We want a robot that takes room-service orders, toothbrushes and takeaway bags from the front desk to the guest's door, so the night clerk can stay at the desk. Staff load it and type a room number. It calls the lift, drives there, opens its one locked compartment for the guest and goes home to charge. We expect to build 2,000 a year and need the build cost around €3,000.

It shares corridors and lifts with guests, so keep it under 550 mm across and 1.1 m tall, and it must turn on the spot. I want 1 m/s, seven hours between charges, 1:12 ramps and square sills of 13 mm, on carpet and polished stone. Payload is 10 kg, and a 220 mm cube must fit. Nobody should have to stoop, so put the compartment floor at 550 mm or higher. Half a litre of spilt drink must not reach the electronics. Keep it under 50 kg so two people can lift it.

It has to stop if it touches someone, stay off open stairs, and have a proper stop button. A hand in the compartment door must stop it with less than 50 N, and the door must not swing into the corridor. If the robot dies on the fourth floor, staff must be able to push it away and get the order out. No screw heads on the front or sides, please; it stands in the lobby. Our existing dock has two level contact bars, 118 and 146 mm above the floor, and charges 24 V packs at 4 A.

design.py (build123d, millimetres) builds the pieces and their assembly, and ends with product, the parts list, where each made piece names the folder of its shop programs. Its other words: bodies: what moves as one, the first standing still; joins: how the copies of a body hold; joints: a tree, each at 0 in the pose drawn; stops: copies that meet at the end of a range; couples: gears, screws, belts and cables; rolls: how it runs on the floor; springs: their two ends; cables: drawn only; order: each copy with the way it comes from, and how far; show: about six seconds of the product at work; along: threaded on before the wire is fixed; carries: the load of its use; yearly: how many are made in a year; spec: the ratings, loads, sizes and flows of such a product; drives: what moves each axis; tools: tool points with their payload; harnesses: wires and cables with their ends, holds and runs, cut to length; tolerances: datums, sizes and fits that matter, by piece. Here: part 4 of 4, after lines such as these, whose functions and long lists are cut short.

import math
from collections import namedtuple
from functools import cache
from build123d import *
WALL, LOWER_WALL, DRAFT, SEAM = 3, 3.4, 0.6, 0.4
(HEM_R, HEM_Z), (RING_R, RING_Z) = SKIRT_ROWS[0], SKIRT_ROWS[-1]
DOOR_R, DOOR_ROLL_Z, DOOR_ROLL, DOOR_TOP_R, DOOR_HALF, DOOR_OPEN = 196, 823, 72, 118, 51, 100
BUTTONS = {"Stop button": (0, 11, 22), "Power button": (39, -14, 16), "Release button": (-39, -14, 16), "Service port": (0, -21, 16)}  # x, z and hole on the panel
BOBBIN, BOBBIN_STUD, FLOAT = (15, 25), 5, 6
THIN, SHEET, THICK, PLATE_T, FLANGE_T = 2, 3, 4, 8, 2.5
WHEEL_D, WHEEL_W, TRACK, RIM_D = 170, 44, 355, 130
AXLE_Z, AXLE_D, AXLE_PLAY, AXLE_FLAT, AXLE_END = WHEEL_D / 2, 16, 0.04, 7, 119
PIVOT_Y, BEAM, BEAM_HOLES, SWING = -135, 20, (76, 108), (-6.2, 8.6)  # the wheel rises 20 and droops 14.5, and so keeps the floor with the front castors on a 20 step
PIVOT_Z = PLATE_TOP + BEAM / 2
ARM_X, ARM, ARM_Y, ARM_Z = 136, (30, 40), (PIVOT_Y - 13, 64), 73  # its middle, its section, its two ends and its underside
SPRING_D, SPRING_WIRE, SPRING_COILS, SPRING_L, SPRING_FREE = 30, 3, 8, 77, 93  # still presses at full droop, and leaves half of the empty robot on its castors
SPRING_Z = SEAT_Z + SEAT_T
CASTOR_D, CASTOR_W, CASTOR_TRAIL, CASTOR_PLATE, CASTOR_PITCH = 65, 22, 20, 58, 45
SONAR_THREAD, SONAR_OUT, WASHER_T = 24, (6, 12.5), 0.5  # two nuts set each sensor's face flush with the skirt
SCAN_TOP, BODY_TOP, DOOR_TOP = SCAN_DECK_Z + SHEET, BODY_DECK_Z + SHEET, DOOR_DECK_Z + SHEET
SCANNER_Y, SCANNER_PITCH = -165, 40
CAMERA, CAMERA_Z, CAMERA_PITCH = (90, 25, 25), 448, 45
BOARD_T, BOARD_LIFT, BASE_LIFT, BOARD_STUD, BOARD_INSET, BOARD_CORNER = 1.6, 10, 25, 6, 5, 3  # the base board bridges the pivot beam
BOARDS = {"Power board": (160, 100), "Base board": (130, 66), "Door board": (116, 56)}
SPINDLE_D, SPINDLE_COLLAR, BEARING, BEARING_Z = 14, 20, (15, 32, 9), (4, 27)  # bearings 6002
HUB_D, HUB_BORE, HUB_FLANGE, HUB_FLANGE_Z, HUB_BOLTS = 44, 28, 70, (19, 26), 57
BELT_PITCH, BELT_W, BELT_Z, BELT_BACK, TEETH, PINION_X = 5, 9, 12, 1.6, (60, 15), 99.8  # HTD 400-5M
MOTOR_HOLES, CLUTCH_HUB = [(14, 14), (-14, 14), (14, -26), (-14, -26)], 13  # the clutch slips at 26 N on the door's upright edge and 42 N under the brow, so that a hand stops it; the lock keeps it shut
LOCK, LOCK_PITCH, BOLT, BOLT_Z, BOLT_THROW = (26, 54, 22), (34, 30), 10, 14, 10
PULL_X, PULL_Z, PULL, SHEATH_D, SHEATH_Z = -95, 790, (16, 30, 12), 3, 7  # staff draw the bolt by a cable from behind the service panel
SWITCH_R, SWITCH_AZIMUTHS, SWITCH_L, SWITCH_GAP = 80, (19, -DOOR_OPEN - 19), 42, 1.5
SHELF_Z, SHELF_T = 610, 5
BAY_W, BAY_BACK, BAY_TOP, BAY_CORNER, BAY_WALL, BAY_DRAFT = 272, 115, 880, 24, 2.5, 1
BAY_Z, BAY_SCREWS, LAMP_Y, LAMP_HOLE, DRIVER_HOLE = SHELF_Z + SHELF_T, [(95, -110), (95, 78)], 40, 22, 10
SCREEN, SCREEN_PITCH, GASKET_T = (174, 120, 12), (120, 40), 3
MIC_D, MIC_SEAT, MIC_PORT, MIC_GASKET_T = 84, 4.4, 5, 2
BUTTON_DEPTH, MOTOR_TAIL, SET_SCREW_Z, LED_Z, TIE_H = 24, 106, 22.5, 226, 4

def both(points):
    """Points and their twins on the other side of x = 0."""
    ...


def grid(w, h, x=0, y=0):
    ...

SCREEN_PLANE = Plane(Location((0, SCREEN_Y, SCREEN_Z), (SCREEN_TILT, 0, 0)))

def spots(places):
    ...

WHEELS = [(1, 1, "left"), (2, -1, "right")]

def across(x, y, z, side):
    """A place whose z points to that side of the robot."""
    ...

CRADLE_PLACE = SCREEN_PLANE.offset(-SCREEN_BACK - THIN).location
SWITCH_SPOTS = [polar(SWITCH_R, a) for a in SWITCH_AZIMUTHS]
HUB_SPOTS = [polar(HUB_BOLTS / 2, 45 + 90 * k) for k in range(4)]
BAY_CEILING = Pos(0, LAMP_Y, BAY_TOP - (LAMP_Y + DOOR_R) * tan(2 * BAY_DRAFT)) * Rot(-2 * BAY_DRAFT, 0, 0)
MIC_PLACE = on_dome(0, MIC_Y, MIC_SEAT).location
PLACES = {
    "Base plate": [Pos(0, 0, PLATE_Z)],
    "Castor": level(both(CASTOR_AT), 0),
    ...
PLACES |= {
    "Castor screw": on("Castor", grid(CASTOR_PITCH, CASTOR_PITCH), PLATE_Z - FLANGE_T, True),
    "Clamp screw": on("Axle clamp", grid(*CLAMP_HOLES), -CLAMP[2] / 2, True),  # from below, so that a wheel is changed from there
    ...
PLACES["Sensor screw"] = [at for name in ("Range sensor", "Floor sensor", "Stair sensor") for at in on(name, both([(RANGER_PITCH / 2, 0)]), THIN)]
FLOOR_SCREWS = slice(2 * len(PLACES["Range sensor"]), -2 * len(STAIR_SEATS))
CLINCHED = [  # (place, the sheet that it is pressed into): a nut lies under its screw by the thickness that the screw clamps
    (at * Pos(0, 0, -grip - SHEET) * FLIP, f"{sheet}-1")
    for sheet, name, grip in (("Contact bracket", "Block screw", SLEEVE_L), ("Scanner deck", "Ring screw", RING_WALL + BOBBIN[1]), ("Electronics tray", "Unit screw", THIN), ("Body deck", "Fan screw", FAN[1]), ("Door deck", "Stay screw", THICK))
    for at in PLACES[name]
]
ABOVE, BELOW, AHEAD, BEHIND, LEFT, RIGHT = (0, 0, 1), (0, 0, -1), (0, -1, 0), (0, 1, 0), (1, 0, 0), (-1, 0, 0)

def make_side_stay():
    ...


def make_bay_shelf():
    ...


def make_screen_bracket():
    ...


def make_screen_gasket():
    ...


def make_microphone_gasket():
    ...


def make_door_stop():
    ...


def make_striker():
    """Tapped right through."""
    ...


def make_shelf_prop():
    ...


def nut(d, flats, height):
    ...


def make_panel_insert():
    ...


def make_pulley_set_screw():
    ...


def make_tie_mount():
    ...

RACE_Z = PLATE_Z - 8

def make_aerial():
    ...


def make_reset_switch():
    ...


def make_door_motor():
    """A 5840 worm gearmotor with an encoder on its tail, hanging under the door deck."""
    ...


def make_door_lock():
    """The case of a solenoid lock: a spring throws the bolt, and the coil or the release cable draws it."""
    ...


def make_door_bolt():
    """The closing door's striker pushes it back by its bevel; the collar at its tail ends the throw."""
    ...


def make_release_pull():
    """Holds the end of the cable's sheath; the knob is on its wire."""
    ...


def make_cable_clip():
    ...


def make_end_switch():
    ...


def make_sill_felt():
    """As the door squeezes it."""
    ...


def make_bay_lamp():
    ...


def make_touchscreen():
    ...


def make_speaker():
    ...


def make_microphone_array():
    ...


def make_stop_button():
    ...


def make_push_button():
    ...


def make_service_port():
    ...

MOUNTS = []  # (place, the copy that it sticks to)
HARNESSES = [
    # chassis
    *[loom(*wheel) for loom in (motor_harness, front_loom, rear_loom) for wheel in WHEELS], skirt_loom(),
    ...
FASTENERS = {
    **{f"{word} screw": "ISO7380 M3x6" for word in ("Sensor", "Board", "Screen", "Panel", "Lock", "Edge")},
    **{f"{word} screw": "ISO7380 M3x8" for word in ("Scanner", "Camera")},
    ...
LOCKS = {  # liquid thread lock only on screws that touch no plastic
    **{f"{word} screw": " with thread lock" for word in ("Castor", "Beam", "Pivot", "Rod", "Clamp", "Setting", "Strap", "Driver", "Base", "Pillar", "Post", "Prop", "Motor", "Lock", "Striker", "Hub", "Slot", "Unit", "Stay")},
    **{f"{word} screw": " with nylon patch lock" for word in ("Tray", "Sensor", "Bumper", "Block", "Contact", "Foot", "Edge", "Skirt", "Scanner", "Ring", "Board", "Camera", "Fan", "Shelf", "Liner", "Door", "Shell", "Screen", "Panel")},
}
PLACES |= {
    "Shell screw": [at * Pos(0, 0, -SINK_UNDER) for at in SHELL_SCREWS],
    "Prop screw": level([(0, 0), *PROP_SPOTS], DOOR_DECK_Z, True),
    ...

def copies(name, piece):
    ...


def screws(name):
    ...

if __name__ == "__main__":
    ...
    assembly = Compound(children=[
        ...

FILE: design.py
        across(PINION_X + 8, 0, DOOR_TOP + SET_SCREW_Z, 1) * make_pulley_set_screw(),  # Pulley set screw-1
        *copies("Door motor", make_door_motor()),  # Door motor
        *copies("Door lock", make_door_lock()),  # Door lock
        *copies("Door lock", make_door_bolt()),  # Door bolt
        *copies("Striker", make_striker()),  # Striker
        *copies("Release pull", make_release_pull()),  # Release pull
        *copies("Cable clip", make_cable_clip()),  # Cable clip
        *copies("Shelf prop", make_shelf_prop()),  # Shelf prop
        *copies("Door stop", make_door_stop()),  # Door stop
        *copies("End switch", make_end_switch()),  # End switch
        *copies("Side stay", make_side_stay()),  # Side stay
        *copies("Aerial", make_aerial()),  # Aerial
        *copies("Switch nut", nut(8, 13, 4)),  # Switch nut
        Pos(0, 0, SHELF_Z) * make_bay_shelf(),  # Bay shelf-1
        BAY_CEILING * make_bay_lamp(),  # Bay lamp-1
        Location() * make_sill_felt(),  # Sill felt-1
        CRADLE_PLACE * make_screen_bracket(),  # Screen bracket-1
        SCREEN_PLANE.offset(-WALL - GASKET_T).location * make_screen_gasket(),  # Screen gasket-1
        MIC_PLACE * Pos(0, 0, -MIC_GASKET_T) * make_microphone_gasket(),  # Microphone gasket-1
        *copies("Microphone array", make_microphone_array()),  # Microphone array
        *copies("Touchscreen", make_touchscreen()),  # Touchscreen
        *copies("Speaker", make_speaker()),  # Speaker
        *copies("Reset switch", make_reset_switch()),  # Reset switch
        *copies("Stop button", make_stop_button()),  # Stop button
        *copies("Service port", make_service_port()),  # Service port
        *copies("Panel insert", make_panel_insert()),  # Panel insert
        *copies("Edge insert", make_panel_insert()),  # Edge insert
        *copies("Tie mount", make_tie_mount()),  # Tie mount
        *copies("Power button", make_push_button()),  # Power button
        *copies("Release button", make_push_button()),  # Release button
        *copies("Stop button nut", nut(22, 27, 4)),  # Stop button nut
        *copies("Button nut", nut(16, 19, 3)),  # Button nut
        *screws("Castor screw"),  # Castor screw
        *screws("Beam screw"),  # Beam screw
        *screws("Pivot screw"),  # Pivot screw
        *screws("Rod screw"),  # Rod screw
        *screws("Clamp screw"),  # Clamp screw
        *screws("Tray screw"),  # Tray screw
        *screws("Strap screw"),  # Strap screw
        *screws("Driver screw"),  # Driver screw
        *screws("Foot screw"),  # Foot screw
        *screws("Sensor screw"),  # Sensor screw
        *screws("Bumper screw"),  # Bumper screw
        *screws("Setting screw"),  # Setting screw
        *screws("Block screw"),  # Block screw
        *screws("Contact screw"),  # Contact screw
        *screws("Edge screw"),  # Edge screw
        *screws("Skirt screw"),  # Skirt screw
        *screws("Base screw"),  # Base screw
        *screws("Pillar screw"),  # Pillar screw
        *screws("Scanner screw"),  # Scanner screw
        *screws("Ring screw"),  # Ring screw
        *screws("Post screw"),  # Post screw
        *screws("Board screw"),  # Board screw
        *screws("Slot screw"),  # Slot screw
        *screws("Camera screw"),  # Camera screw
        *screws("Unit screw"),  # Unit screw
        *screws("Fan screw"),  # Fan screw
        *screws("Motor screw"),  # Motor screw
        *screws("Lock screw"),  # Lock screw
        *screws("Striker screw"),  # Striker screw
        *screws("Stay screw"),  # Stay screw
        *screws("Prop screw"),  # Prop screw
        *screws("Hub screw"),  # Hub screw
        *screws("Shelf screw"),  # Shelf screw
        *screws("Liner screw"),  # Liner screw
        *screws("Door screw"),  # Door screw
        *screws("Shell screw"),  # Shell screw
        *screws("Screen screw"),  # Screen screw
        *screws("Head screw"),  # Head screw
        *screws("Cap screw"),  # Cap screw
        *screws("Panel screw"),  # Panel screw
    ])


def every(name, like=None):
    """The names of all copies of a piece."""
    return [f"{name}-{k + 1}" for k in range(len(PLACES[like or name]))]


def made(material, finish, *names, **more):
    return {name: {"folder": name.lower().replace(" ", "_"), "material": material, "finish": finish, **more} for name in names}


def bought(what, finish, grams, threads=(), **more):
    return {"bought": what, "finish": finish, "grams": grams, **({"threads": threads} if threads else {}), **more}


def thread(d, pitch, z0, z1, points=((0, 0),), male=False):
    return [{"male": male, "d": d, "pitch": pitch, "from": [x, y, z0], "to": [x, y, z1]} for x, y in points]


def put(names, way=(0, 0, 1), travel=60, **more):
    return {"put": [names] if isinstance(names, str) else names, "from": tuple(way), "travel": travel, **more}


def singly(name, travel=30):
    """Each copy comes in along its own z axis."""
    return [put(copy, Plane(at).z_dir, travel) for copy, at in zip(every(name), PLACES[name])]


def mounts_on(*hosts):
    return [step for step, (_, host) in zip(singly("Tie mount", 15), MOUNTS) if host in hosts]


def nuts_in(sheet):
    return [step for step, (_, host) in zip(singly("Clinch nut", 15), CLINCHED) if host == sheet]


def group(name, first, *steps):
    return {"group": name, "steps": [{"put": [first]}, *steps]}


def hinge(name, on, at, axis, **more):
    return {"name": name, "type": "hinge", "on": on, "moves": name, "at": at, "axis": axis, **more}


CASTORS = [(k + 1, x, y) for k, (x, y) in enumerate(spots(PLACES["Castor"]))]
HUB_MOTOR = "6.5 inch brushless hub servo motor 24 V 150 W, 5 N m, with spring-applied 4 N m brake, Hall sensors and 1024-line encoder, IP65"
CASTOR = "plate swivel castor 65 mm, polyurethane tread, ball race, 40 kg"
DOOR_MOTOR = "DC worm gear motor 5840, 24 V 15 W, 27 rpm, 2 N m, with encoder and suppression capacitors"
CLUTCH = "timing pulley HTD 5M, 15 teeth, on a friction slip clutch set to 1.25 N m, 8 mm D bore"
RANGER = "infrared distance sensor 5 V, analogue"
DOOR_LOCK = "solenoid lock 12 V 5 W, locked without power, with sprung 10 mm bolt, bolt contact and release lever"
BOLT_PLANE = Plane(PLACES["Door lock"][0] * Pos(0, -LOCK[1] / 2 + BOLT_THROW, BOLT_Z))
SHEATH_WAY = [PLACES["Door lock"][0] * Pos(-LOCK[0] / 2, LOCK[1] / 2 - 5) * Rot(0, 0, 90), *PLACES["Cable clip"], PLACES["Release pull"][0] * Pos(0, -PULL[1] / 2)]


def arm_steps(k, s):
    """An arm gets its bushes, and goes onto the beam's journal."""
    bushes = every("Pivot bush")[2 * k - 2:2 * k]
    return [group(f"carrier {k}", f"Wheel carrier-{k}", put(bushes[0], LEFT), put(bushes[1], RIGHT)), *[put(copy, (s, 0, 0)) for copy in (f"@carrier {k}", f"Wide washer-{k}", f"Pivot screw-{k}")]]


def wheel_steps(k):
    return [
        put([f"Hub motor stator-{k}", f"Hub motor rotor-{k}", f"Tyre-{k}"], BELOW, 180), put(f"Axle clamp-{k}", BELOW, 100), put(every("Clamp screw")[4 * k - 4:4 * k], BELOW, 100),
        put(f"Spring cap-{k}", ABOVE, 100), put(f"Suspension spring-{k}", ABOVE, 100), put(f"Spring cap-{k + 2}"),
    ]


def bumper_steps(k):
    return [group(f"bumper {k}", f"Switch plate-{k}", put(f"Bumper switch-{k}"), put(every("Bumper screw")[2 * k - 2:2 * k])), put(f"@bumper {k}", ABOVE, 150)]


def grommet_steps():
    """The strips' grommets go into the shells from inside."""
    return [put(copy, -Plane(at).z_dir, 20) for copy, at in zip(every("Strip grommet"), PLACES["Strip grommet"])]


def post_steps(k):
    """A pair of posts, with their slot nuts, onto the back of the sheet that joins them."""
    nuts, posts = every("Slot nut")[4 * k:4 * k + 4], every("Post")[2 * k:2 * k + 2]
    return [*[step for i, post in enumerate(posts) for step in (group(post.lower(), post, put(nuts[i::2], ABOVE, 200)), put(f"@{post.lower()}", BEHIND))], put(every("Slot screw")[4 * k:4 * k + 4], AHEAD)]


def board_steps(k, name, way=ABOVE):
    return [put((every("Tall standoff") + every("Board standoff"))[4 * k:4 * k + 4], way), put(f"{name}-1", way), put(every("Board screw")[4 * k:4 * k + 4], way)]


product = {
    "name": "Hotel delivery robot",
    "yearly": 2000,
    "pieces": {
        **made("ABS", "white plastic", "Top cap", "Upper shell", "Lower shell", "Belly panel", "Skirt", "Service panel", "Bay liner", "Drip tray"),
        **made("PC", "#0a0a0c plastic", "Door", "Camera window"),
        **made("acrylic", "#0a0a0c plastic", "Side strip"),
        **made("PC", "#35f0dc plastic", "Light ring"),
        **made("TPU", "black rubber", "Bottom edge"),
        **made("mild steel S235", "black paint", "Base plate", "Scanner deck", "Body deck", "Sensor bracket", "Contact bracket"),
        **made("mild steel S235", "zinc steel", "Battery tray", "Battery strap", "Camera bracket", "Electronics tray", "Door carrier", "Side stay", "Screen bracket", "Switch plate"),
        **made("mild steel S235", "zinc steel", "Door deck", threads=thread(8, 1, 0, SHEET, SWITCH_SPOTS)),
        **made("aluminium 5052-H32", "aluminium", "Bay shelf"),
        **made("aluminium 6063-T6", "aluminium", "Post"),
        **made("aluminium 6061-T6", "aluminium", "Wheel carrier", "Axle clamp", "Stop rod", "Base pillar", "Slit pillar", "Shelf prop", "Door hub", "Bearing spacer", "Spring cap"),
        **made("free-cutting steel 11SMnPb30", "zinc steel", "Door spindle", "Pivot beam", "Striker"),
        **made("spring steel", "blackened steel", "Suspension spring"),
        **made("rubber NR", "black rubber", "Buffer", "Bump buffer", "Door stop"),
        **made("foam", "black foam", "Screen gasket", "Microphone gasket", "Battery pad", "Tray mat"),
        **made("PBT-GF30 V0", "black plastic", "Contact block"),
        **made("brass C360", "nickel", "Contact sleeve"),
        **made("brass C260", "nickel", "Charging contact"),
        **made("FR4", "green plastic", *BOARDS),
        "Hub motor stator": bought(HUB_MOTOR, "steel", 1900),
        "Hub motor rotor": bought(HUB_MOTOR, "aluminium", 1200),
        "Tyre": bought(HUB_MOTOR, "black rubber", 400, material="rubber"),
        "Castor plate": bought(CASTOR, "zinc steel", 90),
        "Castor fork": bought(CASTOR, "zinc steel", 90),
        "Castor wheel": bought(CASTOR, "grey plastic", 80),
        "Pivot bush": bought("flanged polymer plain bearing 14 x 16 x 12", "dark grey plastic", 1.2),
        "Wide washer": bought("large washer DIN 440, 6.6 x 22 x 2", "zinc steel", 5.4),
        "Bumper mount": bought("rubber mount 15 x 25, 40 Shore A, M4 male and female", "black rubber", 9, thread(4, 0.7, 0, -BOBBIN_STUD, male=True) + thread(4, 0.7, BOBBIN[1], BOBBIN[1] - 7), material="rubber"),
        "Main switch": bought("thermal circuit breaker 16 A 32 V, push on and push off, M12 neck", "black plastic", 25, thread(12, 1, 0, 10, male=True)),
        "Battery": bought("lithium-ion battery pack 24 V 25 Ah with BMS protection and thermistor", "#2456a6 plastic", 5000),
        "Motor driver": bought("two-channel hub servo driver 24 V, 15 A a channel, 30 A peak, CAN, 12 V logic supply, braking stop input", "dark grey paint", 450),
        "Computer": bought("industrial computer 12 V 20 W with Ethernet, USB and CAN", "aluminium", 1100),
        "Lift radio": bought("radio gateway for lift, Wi-Fi and 4G, USB 5 V 2 W", "dark grey paint", 190),
        "Aerial": bought("self-adhesive antenna with coax lead", "black plastic", 12),
        "Fan": bought("fan 60 x 15, 12 V 1 W", "black plastic", 40),
        "Laser scanner": bought("2D laser scanner 270 degrees, 25 m, 12 V 4 W, Ethernet", "black plastic", 130, thread(3, 0.5, 0, 7, grid(SCANNER_PITCH, SCANNER_PITCH))),
        "Depth camera": bought("stereo depth camera, USB 5 V 2 W", "aluminium", 75, thread(3, 0.5, 0, 6, both([(CAMERA_PITCH / 2, 0)]))),
        "Ultrasonic sensor": bought("ultrasonic range sensor M12, 5 V", "black plastic", 8, thread(12, 1, 0, -SONAR_THREAD, male=True)),
        "Range sensor": bought(RANGER, "black plastic", 4),
        "Floor sensor": bought(RANGER, "black plastic", 4),
        "Stair sensor": bought("infrared time-of-flight distance sensor 3.3 V, 4 m, analogue", "black plastic", 4),
        "Safety edge": bought("self-adhesive switching safety edge 10 x 7, with 8.2k end resistor", "black rubber", 12, material="rubber"),
        "Reset switch": bought("self-adhesive tactile switch with lead", "black plastic", 1),
        "Bumper switch": bought("miniature microswitch 28 x 16 x 10, spring lever with 5 mm of overtravel", "black plastic", 7),
        "End switch": bought("inductive proximity switch M8, 2 mm, NPN, 10 to 30 V", "nickel", 14, thread(8, 1, 0, -SWITCH_L, male=True)),
        "LED strip": bought("self-adhesive addressable RGB LED strip 12 V 6 W, 10 mm wide", "white plastic", 40, flexible=True),
        "Bay lamp": bought("self-adhesive LED lamp 24 V 1 W", "white plastic", 10),
        "Door motor": bought(DOOR_MOTOR, "zinc steel", 350, thread(4, 0.7, -SHEET, -SHEET - 8, MOTOR_HOLES)),
        "Door motor shaft": bought(DOOR_MOTOR, "steel", 10),
        "Motor pulley": bought(CLUTCH, "aluminium", 10),
        "Clutch hub": bought(CLUTCH, "steel", 30, [{"male": False, "d": 4, "pitch": 0.7, "from": [8.5, 0, SET_SCREW_Z], "to": [3, 0, SET_SCREW_Z]}]),
        "Door lock": bought(DOOR_LOCK, "zinc steel", 115),
        "Door bolt": bought(DOOR_LOCK, "steel", 25),
        "Release pull": bought("Bowden release cable with pull knob and self-adhesive holder", "black plastic", 18),
        "Cable clip": bought("self-adhesive clip for a 3 mm cable", "white plastic", 0.6),
        "Door pulley": bought("timing pulley HTD 5M, 60 teeth, bore 44, four M4", "aluminium", 190, thread(4, 0.7, HUB_FLANGE_Z[0], 2 * BELT_Z - HUB_FLANGE_Z[0], HUB_SPOTS)),
        "Door belt": bought("toothed belt HTD 400-5M, 9 mm wide", "black rubber", 14, material="rubber"),
        "Bearing inner ring": {"bought": "BEARING 6002"},
        "Bearing outer ring": {"bought": "BEARING 6002"},
        "Sill felt": bought("self-adhesive felt strip 8 x 4", "black felt", 2, material="felt"),
        "Touchscreen": bought("7 inch touchscreen computer with audio amplifier, 12 V 6 W", "#7f8cff plastic", 380, thread(3, 0.5, 0, 5, grid(*SCREEN_PITCH))),
        "Speaker": bought("boxed speaker 4 ohm 3 W", "black plastic", 35),
        "Microphone array": bought("round array of 7 microphones, USB", "green plastic", 20),
        "Stop button": bought("emergency stop button 22 mm, latching, two positively opening NC contacts, 24 V 3 A", "red plastic", 35, thread(22, 1, 0, -12, male=True)),
        "Power button": bought("latching push button 16 mm, 24 V 5 A", "stainless steel", 15, thread(16, 1, 0, -12, male=True)),
        "Release button": bought("push button 16 mm, 24 V 2 A", "stainless steel", 15, thread(16, 1, 0, -12, male=True)),
        "Service port": bought("USB-C panel coupler 16 mm", "black plastic", 10, thread(16, 1, 0, -12, male=True)),
        "Stop button nut": bought("panel nut M22x1", "black plastic", 3, thread(22, 1, 0, 4)),
        "Button nut": bought("panel nut M16x1", "nickel", 3, thread(16, 1, 0, 3)),
        "Slot grommet": bought("rubber edge grommet for a 130 x 30 slot", "black rubber", 6, material="rubber"),
        "Lead grommet": bought("rubber grommet for a 14 mm hole", "black rubber", 1, material="rubber"),
        "Strip grommet": bought("rubber trim grommet for a 7 mm hole and a 3 mm peg", "black rubber", 0.3, material="rubber"),
        "Liner plug": bought("rubber blanking plug for a 10 mm hole", "white rubber", 0.5, material="rubber"),
        "Tie mount": bought("self-adhesive cable tie mount 12.5 x 12.5", "white plastic", 0.4),
        **{name: bought(f"hexagon spacer M3 x {length}, male and female", "brass", grams, thread(3, 0.5, 0, -BOARD_STUD, male=True) + thread(3, 0.5, length, length - 7))
           for name, length, grams in (("Board standoff", BOARD_LIFT, 2), ("Tall standoff", BASE_LIFT, 4.5))},
        "Slot nut": bought("T-slot nut M4 for a 6 mm slot, with spring ball", "zinc steel", 2, thread(4, 0.7, -0.3, -5)),
        "Clinch nut": {"bought": "CLINCH M4"},
        "Contact washer": {"bought": "DIN137 M4"},
        "Sensor nut": {"bought": "ISO4035 M12x1"},  # the sensor's own nut, whose pitch is finer than the standard's
        "Switch nut": {"bought": "ISO4035 M8x1"},
        "Spindle clip": {"bought": "DIN6799 12"},
        "Pulley set screw": {"bought": "ISO4026 M4x5 with thread lock"},
        "Panel insert": {"bought": "INSERT M3x3"},
        "Edge insert": {"bought": "INSERT M3x3"},
        **{name: {"bought": standard + LOCKS.get(name, ""), "finish": "zinc steel"} for name, standard in FASTENERS.items()},
    },
    "bodies": {
        "frame": ["Base plate-1"],
        **{f"{hand} suspension": [f"Wheel carrier-{k}", f"Axle clamp-{k}", f"Hub motor stator-{k}", f"Spring cap-{k}",
                                  *every("Pivot bush")[2 * k - 2:2 * k], *every("Clamp screw")[4 * k - 4:4 * k]] for k, _, hand in WHEELS},
        **{f"{hand} wheel": [f"Hub motor rotor-{k}", f"Tyre-{k}"] for k, _, hand in WHEELS},
        **{f"castor swivel {k}": [f"Castor fork-{k}"] for k, _, _ in CASTORS},
        **{f"castor wheel {k}": [f"Castor wheel-{k}"] for k, _, _ in CASTORS},
        "door": ["Door-1", "Door carrier-1", "Door hub-1", "Door pulley-1", "Striker-1", "Striker screw-1", *every("Bearing outer ring", "Door bearing"), *every("Hub screw"), *every("Door screw")],
        "door pinion": ["Door motor shaft-1", "Clutch hub-1", "Motor pulley-1", "Pulley set screw-1"],
        "door bolt": ["Door bolt-1"],
    },
    "joins": [
        *[[copy, f"Wheel carrier-{k // 2 + 1}", "press"] for k, copy in enumerate(every("Pivot bush"))],
        *[[f"Bearing outer ring-{k}", "Door hub-1", "press"] for k in (1, 2)],
        *[[f"{name}-{k}", f"Stop rod-{k}", "press"] for name in ("Buffer", "Bump buffer") for k in (1, 2)],
        *[[f"Door stop-{k}", f"Shelf prop-{k}", "press"] for k in (1, 2)],
        *[[copy, sheet, "press"] for copy, (_, sheet) in zip(every("Clinch nut"), CLINCHED)],
        *[[insert, "Upper shell-1", "press"] for insert in every("Panel insert")],  # knurled, and melted in with a hot tip
        *[[insert, "Skirt-1", "press"] for insert in every("Edge insert")],  # likewise
        *[[copy, deck, "snap"] for copy, deck in zip(every("Slot grommet"), ("Scanner deck-1", "Body deck-1", "Door deck-1"))],
        *[[copy, "Door deck-1", "snap"] for copy in every("Lead grommet")], *[[copy, "Bay liner-1", "snap"] for copy in every("Liner plug")], ["Drip tray-1", "Bay liner-1", "rests"], ["Tray mat-1", "Drip tray-1", "rests"],
        *[[copy, host, "press"] for k, copy in enumerate(every("Strip grommet")) for host in (("Lower shell-1", "Upper shell-1")[k // 4], f"Side strip-{k % 2 + 1}")],
        ["Belly panel-1", "Lower shell-1", "glue"],  # solvent cement
        # the rest is held by adhesive tape, not by liquid glue
        *[[copy, "Bay liner-1", "glue"] for copy in ["Bay lamp-1", "Safety edge-1", "Release pull-1", "Cable clip-3", *every("Aerial")]], *[[copy, "Door deck-1", "glue"] for copy in every("Cable clip")[:2]],
        *[[copy, host, "glue"] for copy, (_, host) in zip(every("Tie mount"), MOUNTS)],
        ["Camera window-1", "Belly panel-1", "glue"], ["Sill felt-1", "Belly panel-1", "glue"], ["LED strip-1", "Light ring-1", "glue"], ["Battery pad-1", "Battery strap-1", "glue"],
        *[[copy, "Top cap-1", "glue"] for copy in ("Screen gasket-1", "Microphone gasket-1", "Reset switch-1")], ["Microphone array-1", "Microphone gasket-1", "glue"],
    ],
    "joints": [
        *[hinge(f"{hand} suspension", "frame", [s * ARM_X, PIVOT_Y, PIVOT_Z], LEFT, range=list(SWING)) for _, s, hand in WHEELS],  # a wheel droops into a dip, such as the gap at a lift
        *[hinge(f"{hand} wheel", f"{hand} suspension", [s * TRACK / 2, 0, AXLE_Z], [1, 0, 0]) for _, s, hand in WHEELS],
        *[hinge(f"castor swivel {k}", "frame", [x, y, RACE_Z - 3], [0, 0, 1]) for k, x, y in CASTORS],
        *[hinge(f"castor wheel {k}", f"castor swivel {k}", [x, y + CASTOR_TRAIL, CASTOR_D / 2], [1, 0, 0]) for k, x, y in CASTORS],
        hinge("door", "frame", [0, 0, DOOR_TOP + HUB_FLANGE_Z[0]], BELOW, range=[0, DOOR_OPEN], after={"door bolt": BOLT_THROW}),
        hinge("door pinion", "frame", [PINION_X, 0, DOOR_TOP], BELOW),
        {"name": "door bolt", "type": "slide", "on": "frame", "moves": "door bolt", "at": tuple(BOLT_PLANE.origin), "axis": tuple(BOLT_PLANE.y_dir), "range": [0, BOLT_THROW]},
    ],
    "stops": [
        *[{"joint": f"{hand} suspension", "at": at, "between": [f"Wheel carrier-{k}", f"{name}-{k}"]} for k, _, hand in WHEELS for at, name in zip(SWING, ("Buffer", "Bump buffer"))],
        *[{"joint": "door bolt", "at": at, "between": ["Door bolt-1", "Door lock-1"]} for at in (0, BOLT_THROW)],
        {"joint": "door", "at": 0, "between": ["Door carrier-1", "Door stop-1"]},
        {"joint": "door", "at": DOOR_OPEN, "between": ["Door carrier-1", "Door stop-2"]},
    ],
    "springs": [{"copy": f"Suspension spring-{k}", "from": ["frame", [s * ARM_X, 0, SPRING_Z + SPRING_L]], "to": [f"{hand} suspension", [s * ARM_X, 0, SPRING_Z]]} for k, s, hand in WHEELS],
    "couples": [{"follows": "door pinion", "drive": "door", "between": ["Motor pulley-1", "Door pulley-1"], "belt": "Door belt-1"}],
    "drives": [
        *[{"joint": f"{hand} wheel", "by": [f"Hub motor stator-{k}", f"Hub motor rotor-{k}"], "rated": 5, "peak": 12, "speed": 800, "brake": True} for k, _, hand in WHEELS],
        {"joint": "door", "by": ["Door motor-1", "Door motor shaft-1"], "rated": 3, "peak": 4.5, "speed": 40, "brake": True},  # the peak is the current limit's; no brake, but a worm that locks itself
        {"joint": "door bolt", "by": ["Door lock-1", "Door bolt-1"], "rated": 5, "peak": 8, "speed": 100},
    ],
    "rolls": {"along": AHEAD, "wheels": [*[[f"{hand} wheel", f"Tyre-{k}"] for k, _, hand in WHEELS], *[[f"castor wheel {k}", f"Castor wheel-{k}"] for k, _, _ in CASTORS]]},
    "tools": [{"on": "Bay liner-1", "at": [0, -20, BAY_Z + BAY_WALL], "payload_kg": 10}],
    "carries": [{"on": ["Bay liner-1"], "newtons": 100}],
    "harnesses": HARNESSES,
    "cables": [{"d": SHEATH_D, "finish": "black plastic", "through": [["frame", tuple((at * Pos(0, 0, SHEATH_Z)).position), tuple(Plane(at).y_dir)] for at in SHEATH_WAY]}],
    "tolerances": {"Door hub": {"features": [{"at": [0, 0, z + BEARING[2] / 2], "size": [-0.013, 0.012]} for z in BEARING_Z]}},
    "order": [
        # chassis
        {"put": ["Base plate-1"]},
        put(every("Floor sensor") + every("Bumper mount")[:4], BELOW, 80), put(every("Sensor screw")[FLOOR_SCREWS], BELOW, 80), put("Battery tray-1", BELOW, 80), put(every("Tray screw"), BELOW, 80),
        *[put([f"Castor plate-{k}", f"Castor fork-{k}", f"Castor wheel-{k}"], BELOW) for k, _, _ in CASTORS], put(every("Castor screw"), BELOW, 80),
        group("arms", "Pivot beam-1", *[step for k, s, _ in WHEELS for step in arm_steps(k, s)]), put("@arms"), put(every("Beam screw")),
        put(every("Base pillar"), ABOVE, 130), put(every("Base screw"), BELOW, 80), *[step for k, _, _ in WHEELS for step in wheel_steps(k)],
        group("contact block", "Contact block-1", put(every("Contact sleeve")[:4], AHEAD), put(every("Charging contact") + every("Contact sleeve")[4:], BEHIND), put(every("Contact washer"), AHEAD), put(every("Contact screw"), AHEAD)),
        group("contacts", "Contact bracket-1", *nuts_in("Contact bracket-1"), put("@contact block", BEHIND), put(every("Block screw"), BEHIND)),
        put("Motor driver-1", ABOVE, 120), put(every("Driver screw"), ABOVE, 120), put("@contacts"), put(every("Foot screw")[2:], ABOVE, 130),
        put("Main switch-1", AHEAD), put("Sensor nut-5", BEHIND), put("Range sensor-3", BEHIND), put(every("Sensor screw")[4:6], BEHIND), *board_steps(0, "Base board"), put("Battery-1", ABOVE, 170),
        group("strap", "Battery strap-1", put("Battery pad-1", BELOW, 130)), put("@strap", ABOVE, 130), *mounts_on("Base plate-1", "Motor driver-1", "Battery strap-1"), put(every("Strap screw"), ABOVE, 130),
        # bumper, scanner deck and light ring
        *[group(f"sonar {k}", f"Ultrasonic sensor-{k}", put(f"Sensor nut-{k + 2}", BEHIND)) for k in (1, 2)],
        group("front sensors", "Sensor bracket-1", put(every("Range sensor")[:2], AHEAD), put("@sonar 1", AHEAD), put("@sonar 2", AHEAD), put(every("Sensor screw")[:4], AHEAD), put(every("Sensor nut")[:2], BEHIND),
              *mounts_on("Sensor bracket-1")),
        group("skirt", "Skirt-1", put(every("Edge insert"), BELOW), {"put": ["@front sensors"], "path": [[0, 30, 0], [0, 0, 190]]}, put(every("Foot screw")[:2], BELOW)),
        put("@skirt", BELOW, 240), put(every("Skirt screw"), BELOW, 80), put("Bottom edge-1", BELOW, 90), put(every("Edge screw"), BELOW, 90),
        *[step for k in (1, 2, 3, 4) for step in bumper_steps(k)], put(every("Setting screw"), ABOVE, 150),  # all that lies under the scanner deck is wired now
        group("scanner deck", "Scanner deck-1", *nuts_in("Scanner deck-1"), put(["Laser scanner-1", "Slot grommet-1", *every("Slit pillar"), *every("Bumper mount")[4:]]),
              put(every("Scanner screw") + every("Pillar screw")[4:8] + every("Stop rod"), BELOW), put(every("Rod screw")[:2]), put(every("Bump buffer"), BELOW, 160), *mounts_on("Scanner deck-1")),
        put("@scanner deck", ABOVE, 200), put(every("Pillar screw")[:4], ABOVE, 100),  # two toggle clamps hold the deck down on the springs meanwhile
        put(every("Buffer"), BELOW), put(every("Wide washer")[2:], BELOW), put(every("Rod screw")[2:], BELOW),
        group("ring", "Light ring-1", put("LED strip-1", BELOW)), put("@ring", ABOVE, 100), put(every("Ring screw"), ABOVE, 100),
        # body frame and electronics: camera bracket and tray clock their posts before these are screwed down
        group("camera", "Camera bracket-1", *singly("Stair sensor"), *singly("Sensor screw")[FLOOR_SCREWS.stop:], put("Depth camera-1", AHEAD), put(every("Camera screw"), BEHIND), *post_steps(0)),
        group("tray", "Electronics tray-1", *nuts_in("Electronics tray-1"), *post_steps(1),
              put("Computer-1", AHEAD), put(every("Unit screw")[:4], AHEAD), put("Lift radio-1", BEHIND), put(every("Unit screw")[4:], BEHIND), *mounts_on("Electronics tray-1")),
        group("body frame", "Body deck-1", *nuts_in("Body deck-1"), put(["Slot grommet-2", "Fan-1"]), put(every("Fan screw")), *board_steps(1, "Power board"),
              put("@camera"), put("@tray"), put(every("Post screw")[:4], BELOW), *mounts_on("Body deck-1")),
        put("@body frame"), put(every("Pillar screw")[8:], ABOVE, 300),
        # door drive and bay
        group("door hub", "Door hub-1", put(["Bearing inner ring-1", "Bearing outer ring-1"], BELOW), put("Bearing spacer-1"), put(["Bearing inner ring-2", "Bearing outer ring-2"]),
              put("Door pulley-1", BELOW), put("Door carrier-1"), put(every("Hub screw")), put("Striker-1", BELOW), put("Striker screw-1")),
        group("door drive", "Door deck-1", *nuts_in("Door deck-1"), put(["Door spindle-1", "Slot grommet-3", *every("Lead grommet"), *every("Shelf prop")]), put(every("Prop screw"), BELOW), put(every("Door stop")),
              put(every("End switch"), BELOW), put(every("Switch nut"), BELOW), put(["Door motor-1", "Door motor shaft-1"], BELOW), put(every("Motor screw")),
              put(["Door lock-1", "Door bolt-1"]), put(every("Lock screw") + every("Cable clip")[:2]),
              put(["Clutch hub-1", "Motor pulley-1"]), put("Pulley set screw-1", (1, 0, 0), 20), {"put": ["Door belt-1"], "path": [[15, 0, 0], [0, 0, 60]]}, put("@door hub"), put("Spindle clip-1", (-1, 0, 0), 40),
              *board_steps(2, "Door board", BELOW), put(every("Side stay")), put(every("Stay screw")), *mounts_on("Door deck-1")),
        put("@door drive"), put(every("Post screw")[4:]),
        put("Bay shelf-1"), put(every("Shelf screw")), put("Bay liner-1", ABOVE, 200), *singly("Safety edge"), *mounts_on("Bay liner-1"),
        put(every("Liner screw"), ABOVE, 280), *singly("Liner plug"),  # screws and driver pass through the ceiling
        put("Bay lamp-1"), put([*every("Aerial"), "Release pull-1", "Cable clip-3"], BEHIND), group("drip tray", "Drip tray-1", put("Tray mat-1")), {"put": ["@drip tray"], "path": [[0, 0, 4], [0, -320, 0]]}, put("Door-1", AHEAD, 150), *singly("Door screw"),
        # covers
        group("belly", "Belly panel-1", put(["Camera window-1", "Sill felt-1"], BEHIND, 80)),
        group("lower shell", "Lower shell-1", {"put": ["@belly"], "path": [[0, 60, 0], [0, 0, 250]]}, *grommet_steps()[:4]),
        put("@lower shell", ABOVE, 680), *singly("Shell screw")[:4],
        group("screen", "Touchscreen-1", put("Screen bracket-1", -SCREEN_PLANE.z_dir), put(every("Screen screw"), -SCREEN_PLANE.z_dir)),
        group("head", "Top cap-1", put(["Screen gasket-1", "Microphone gasket-1", "Reset switch-1", *every("Speaker")], BELOW, 160), put("Microphone array-1", BELOW, 160), put("@screen", BELOW, 160),
              put(every("Head screw"), BELOW, 160), put("Upper shell-1", BELOW, 160), put(every("Cap screw"), BELOW, 350), *singly("Panel insert"), *grommet_steps()[4:]),
        put("@head", ABOVE, 300), *singly("Shell screw")[4:], put("Side strip-1", (1, 0, 0)), put("Side strip-2", (-1, 0, 0)),
        group("service panel", "Service panel-1", put([f"{name}-1" for name in BUTTONS], BEHIND), put(["Stop button nut-1", *every("Button nut")], AHEAD)),
        put("@service panel", BEHIND), *singly("Panel screw"),
    ],
    "show": [
        {"light": True, "seconds": 0.3},
        {"move": {"roll": 700}, "seconds": 1.6},
        {"move": {"door bolt": BOLT_THROW}, "seconds": 0.2},
        {"move": {"door": DOOR_OPEN}, "seconds": 2.5},
        {"move": {"door": 0}, "seconds": 2.5},
        {"move": {"door bolt": 0}, "seconds": 0.2},
        {"move": {"roll": 0, **{f"castor swivel {k}": 180 for k, _, _ in CASTORS}}, "seconds": 1.6},
    ],
    "spec": {"size": [2 * RING_R, 2 * RING_R, 978], "grams": 45000, "volts": 24, "watts": 70, "run_hours": 7},
}
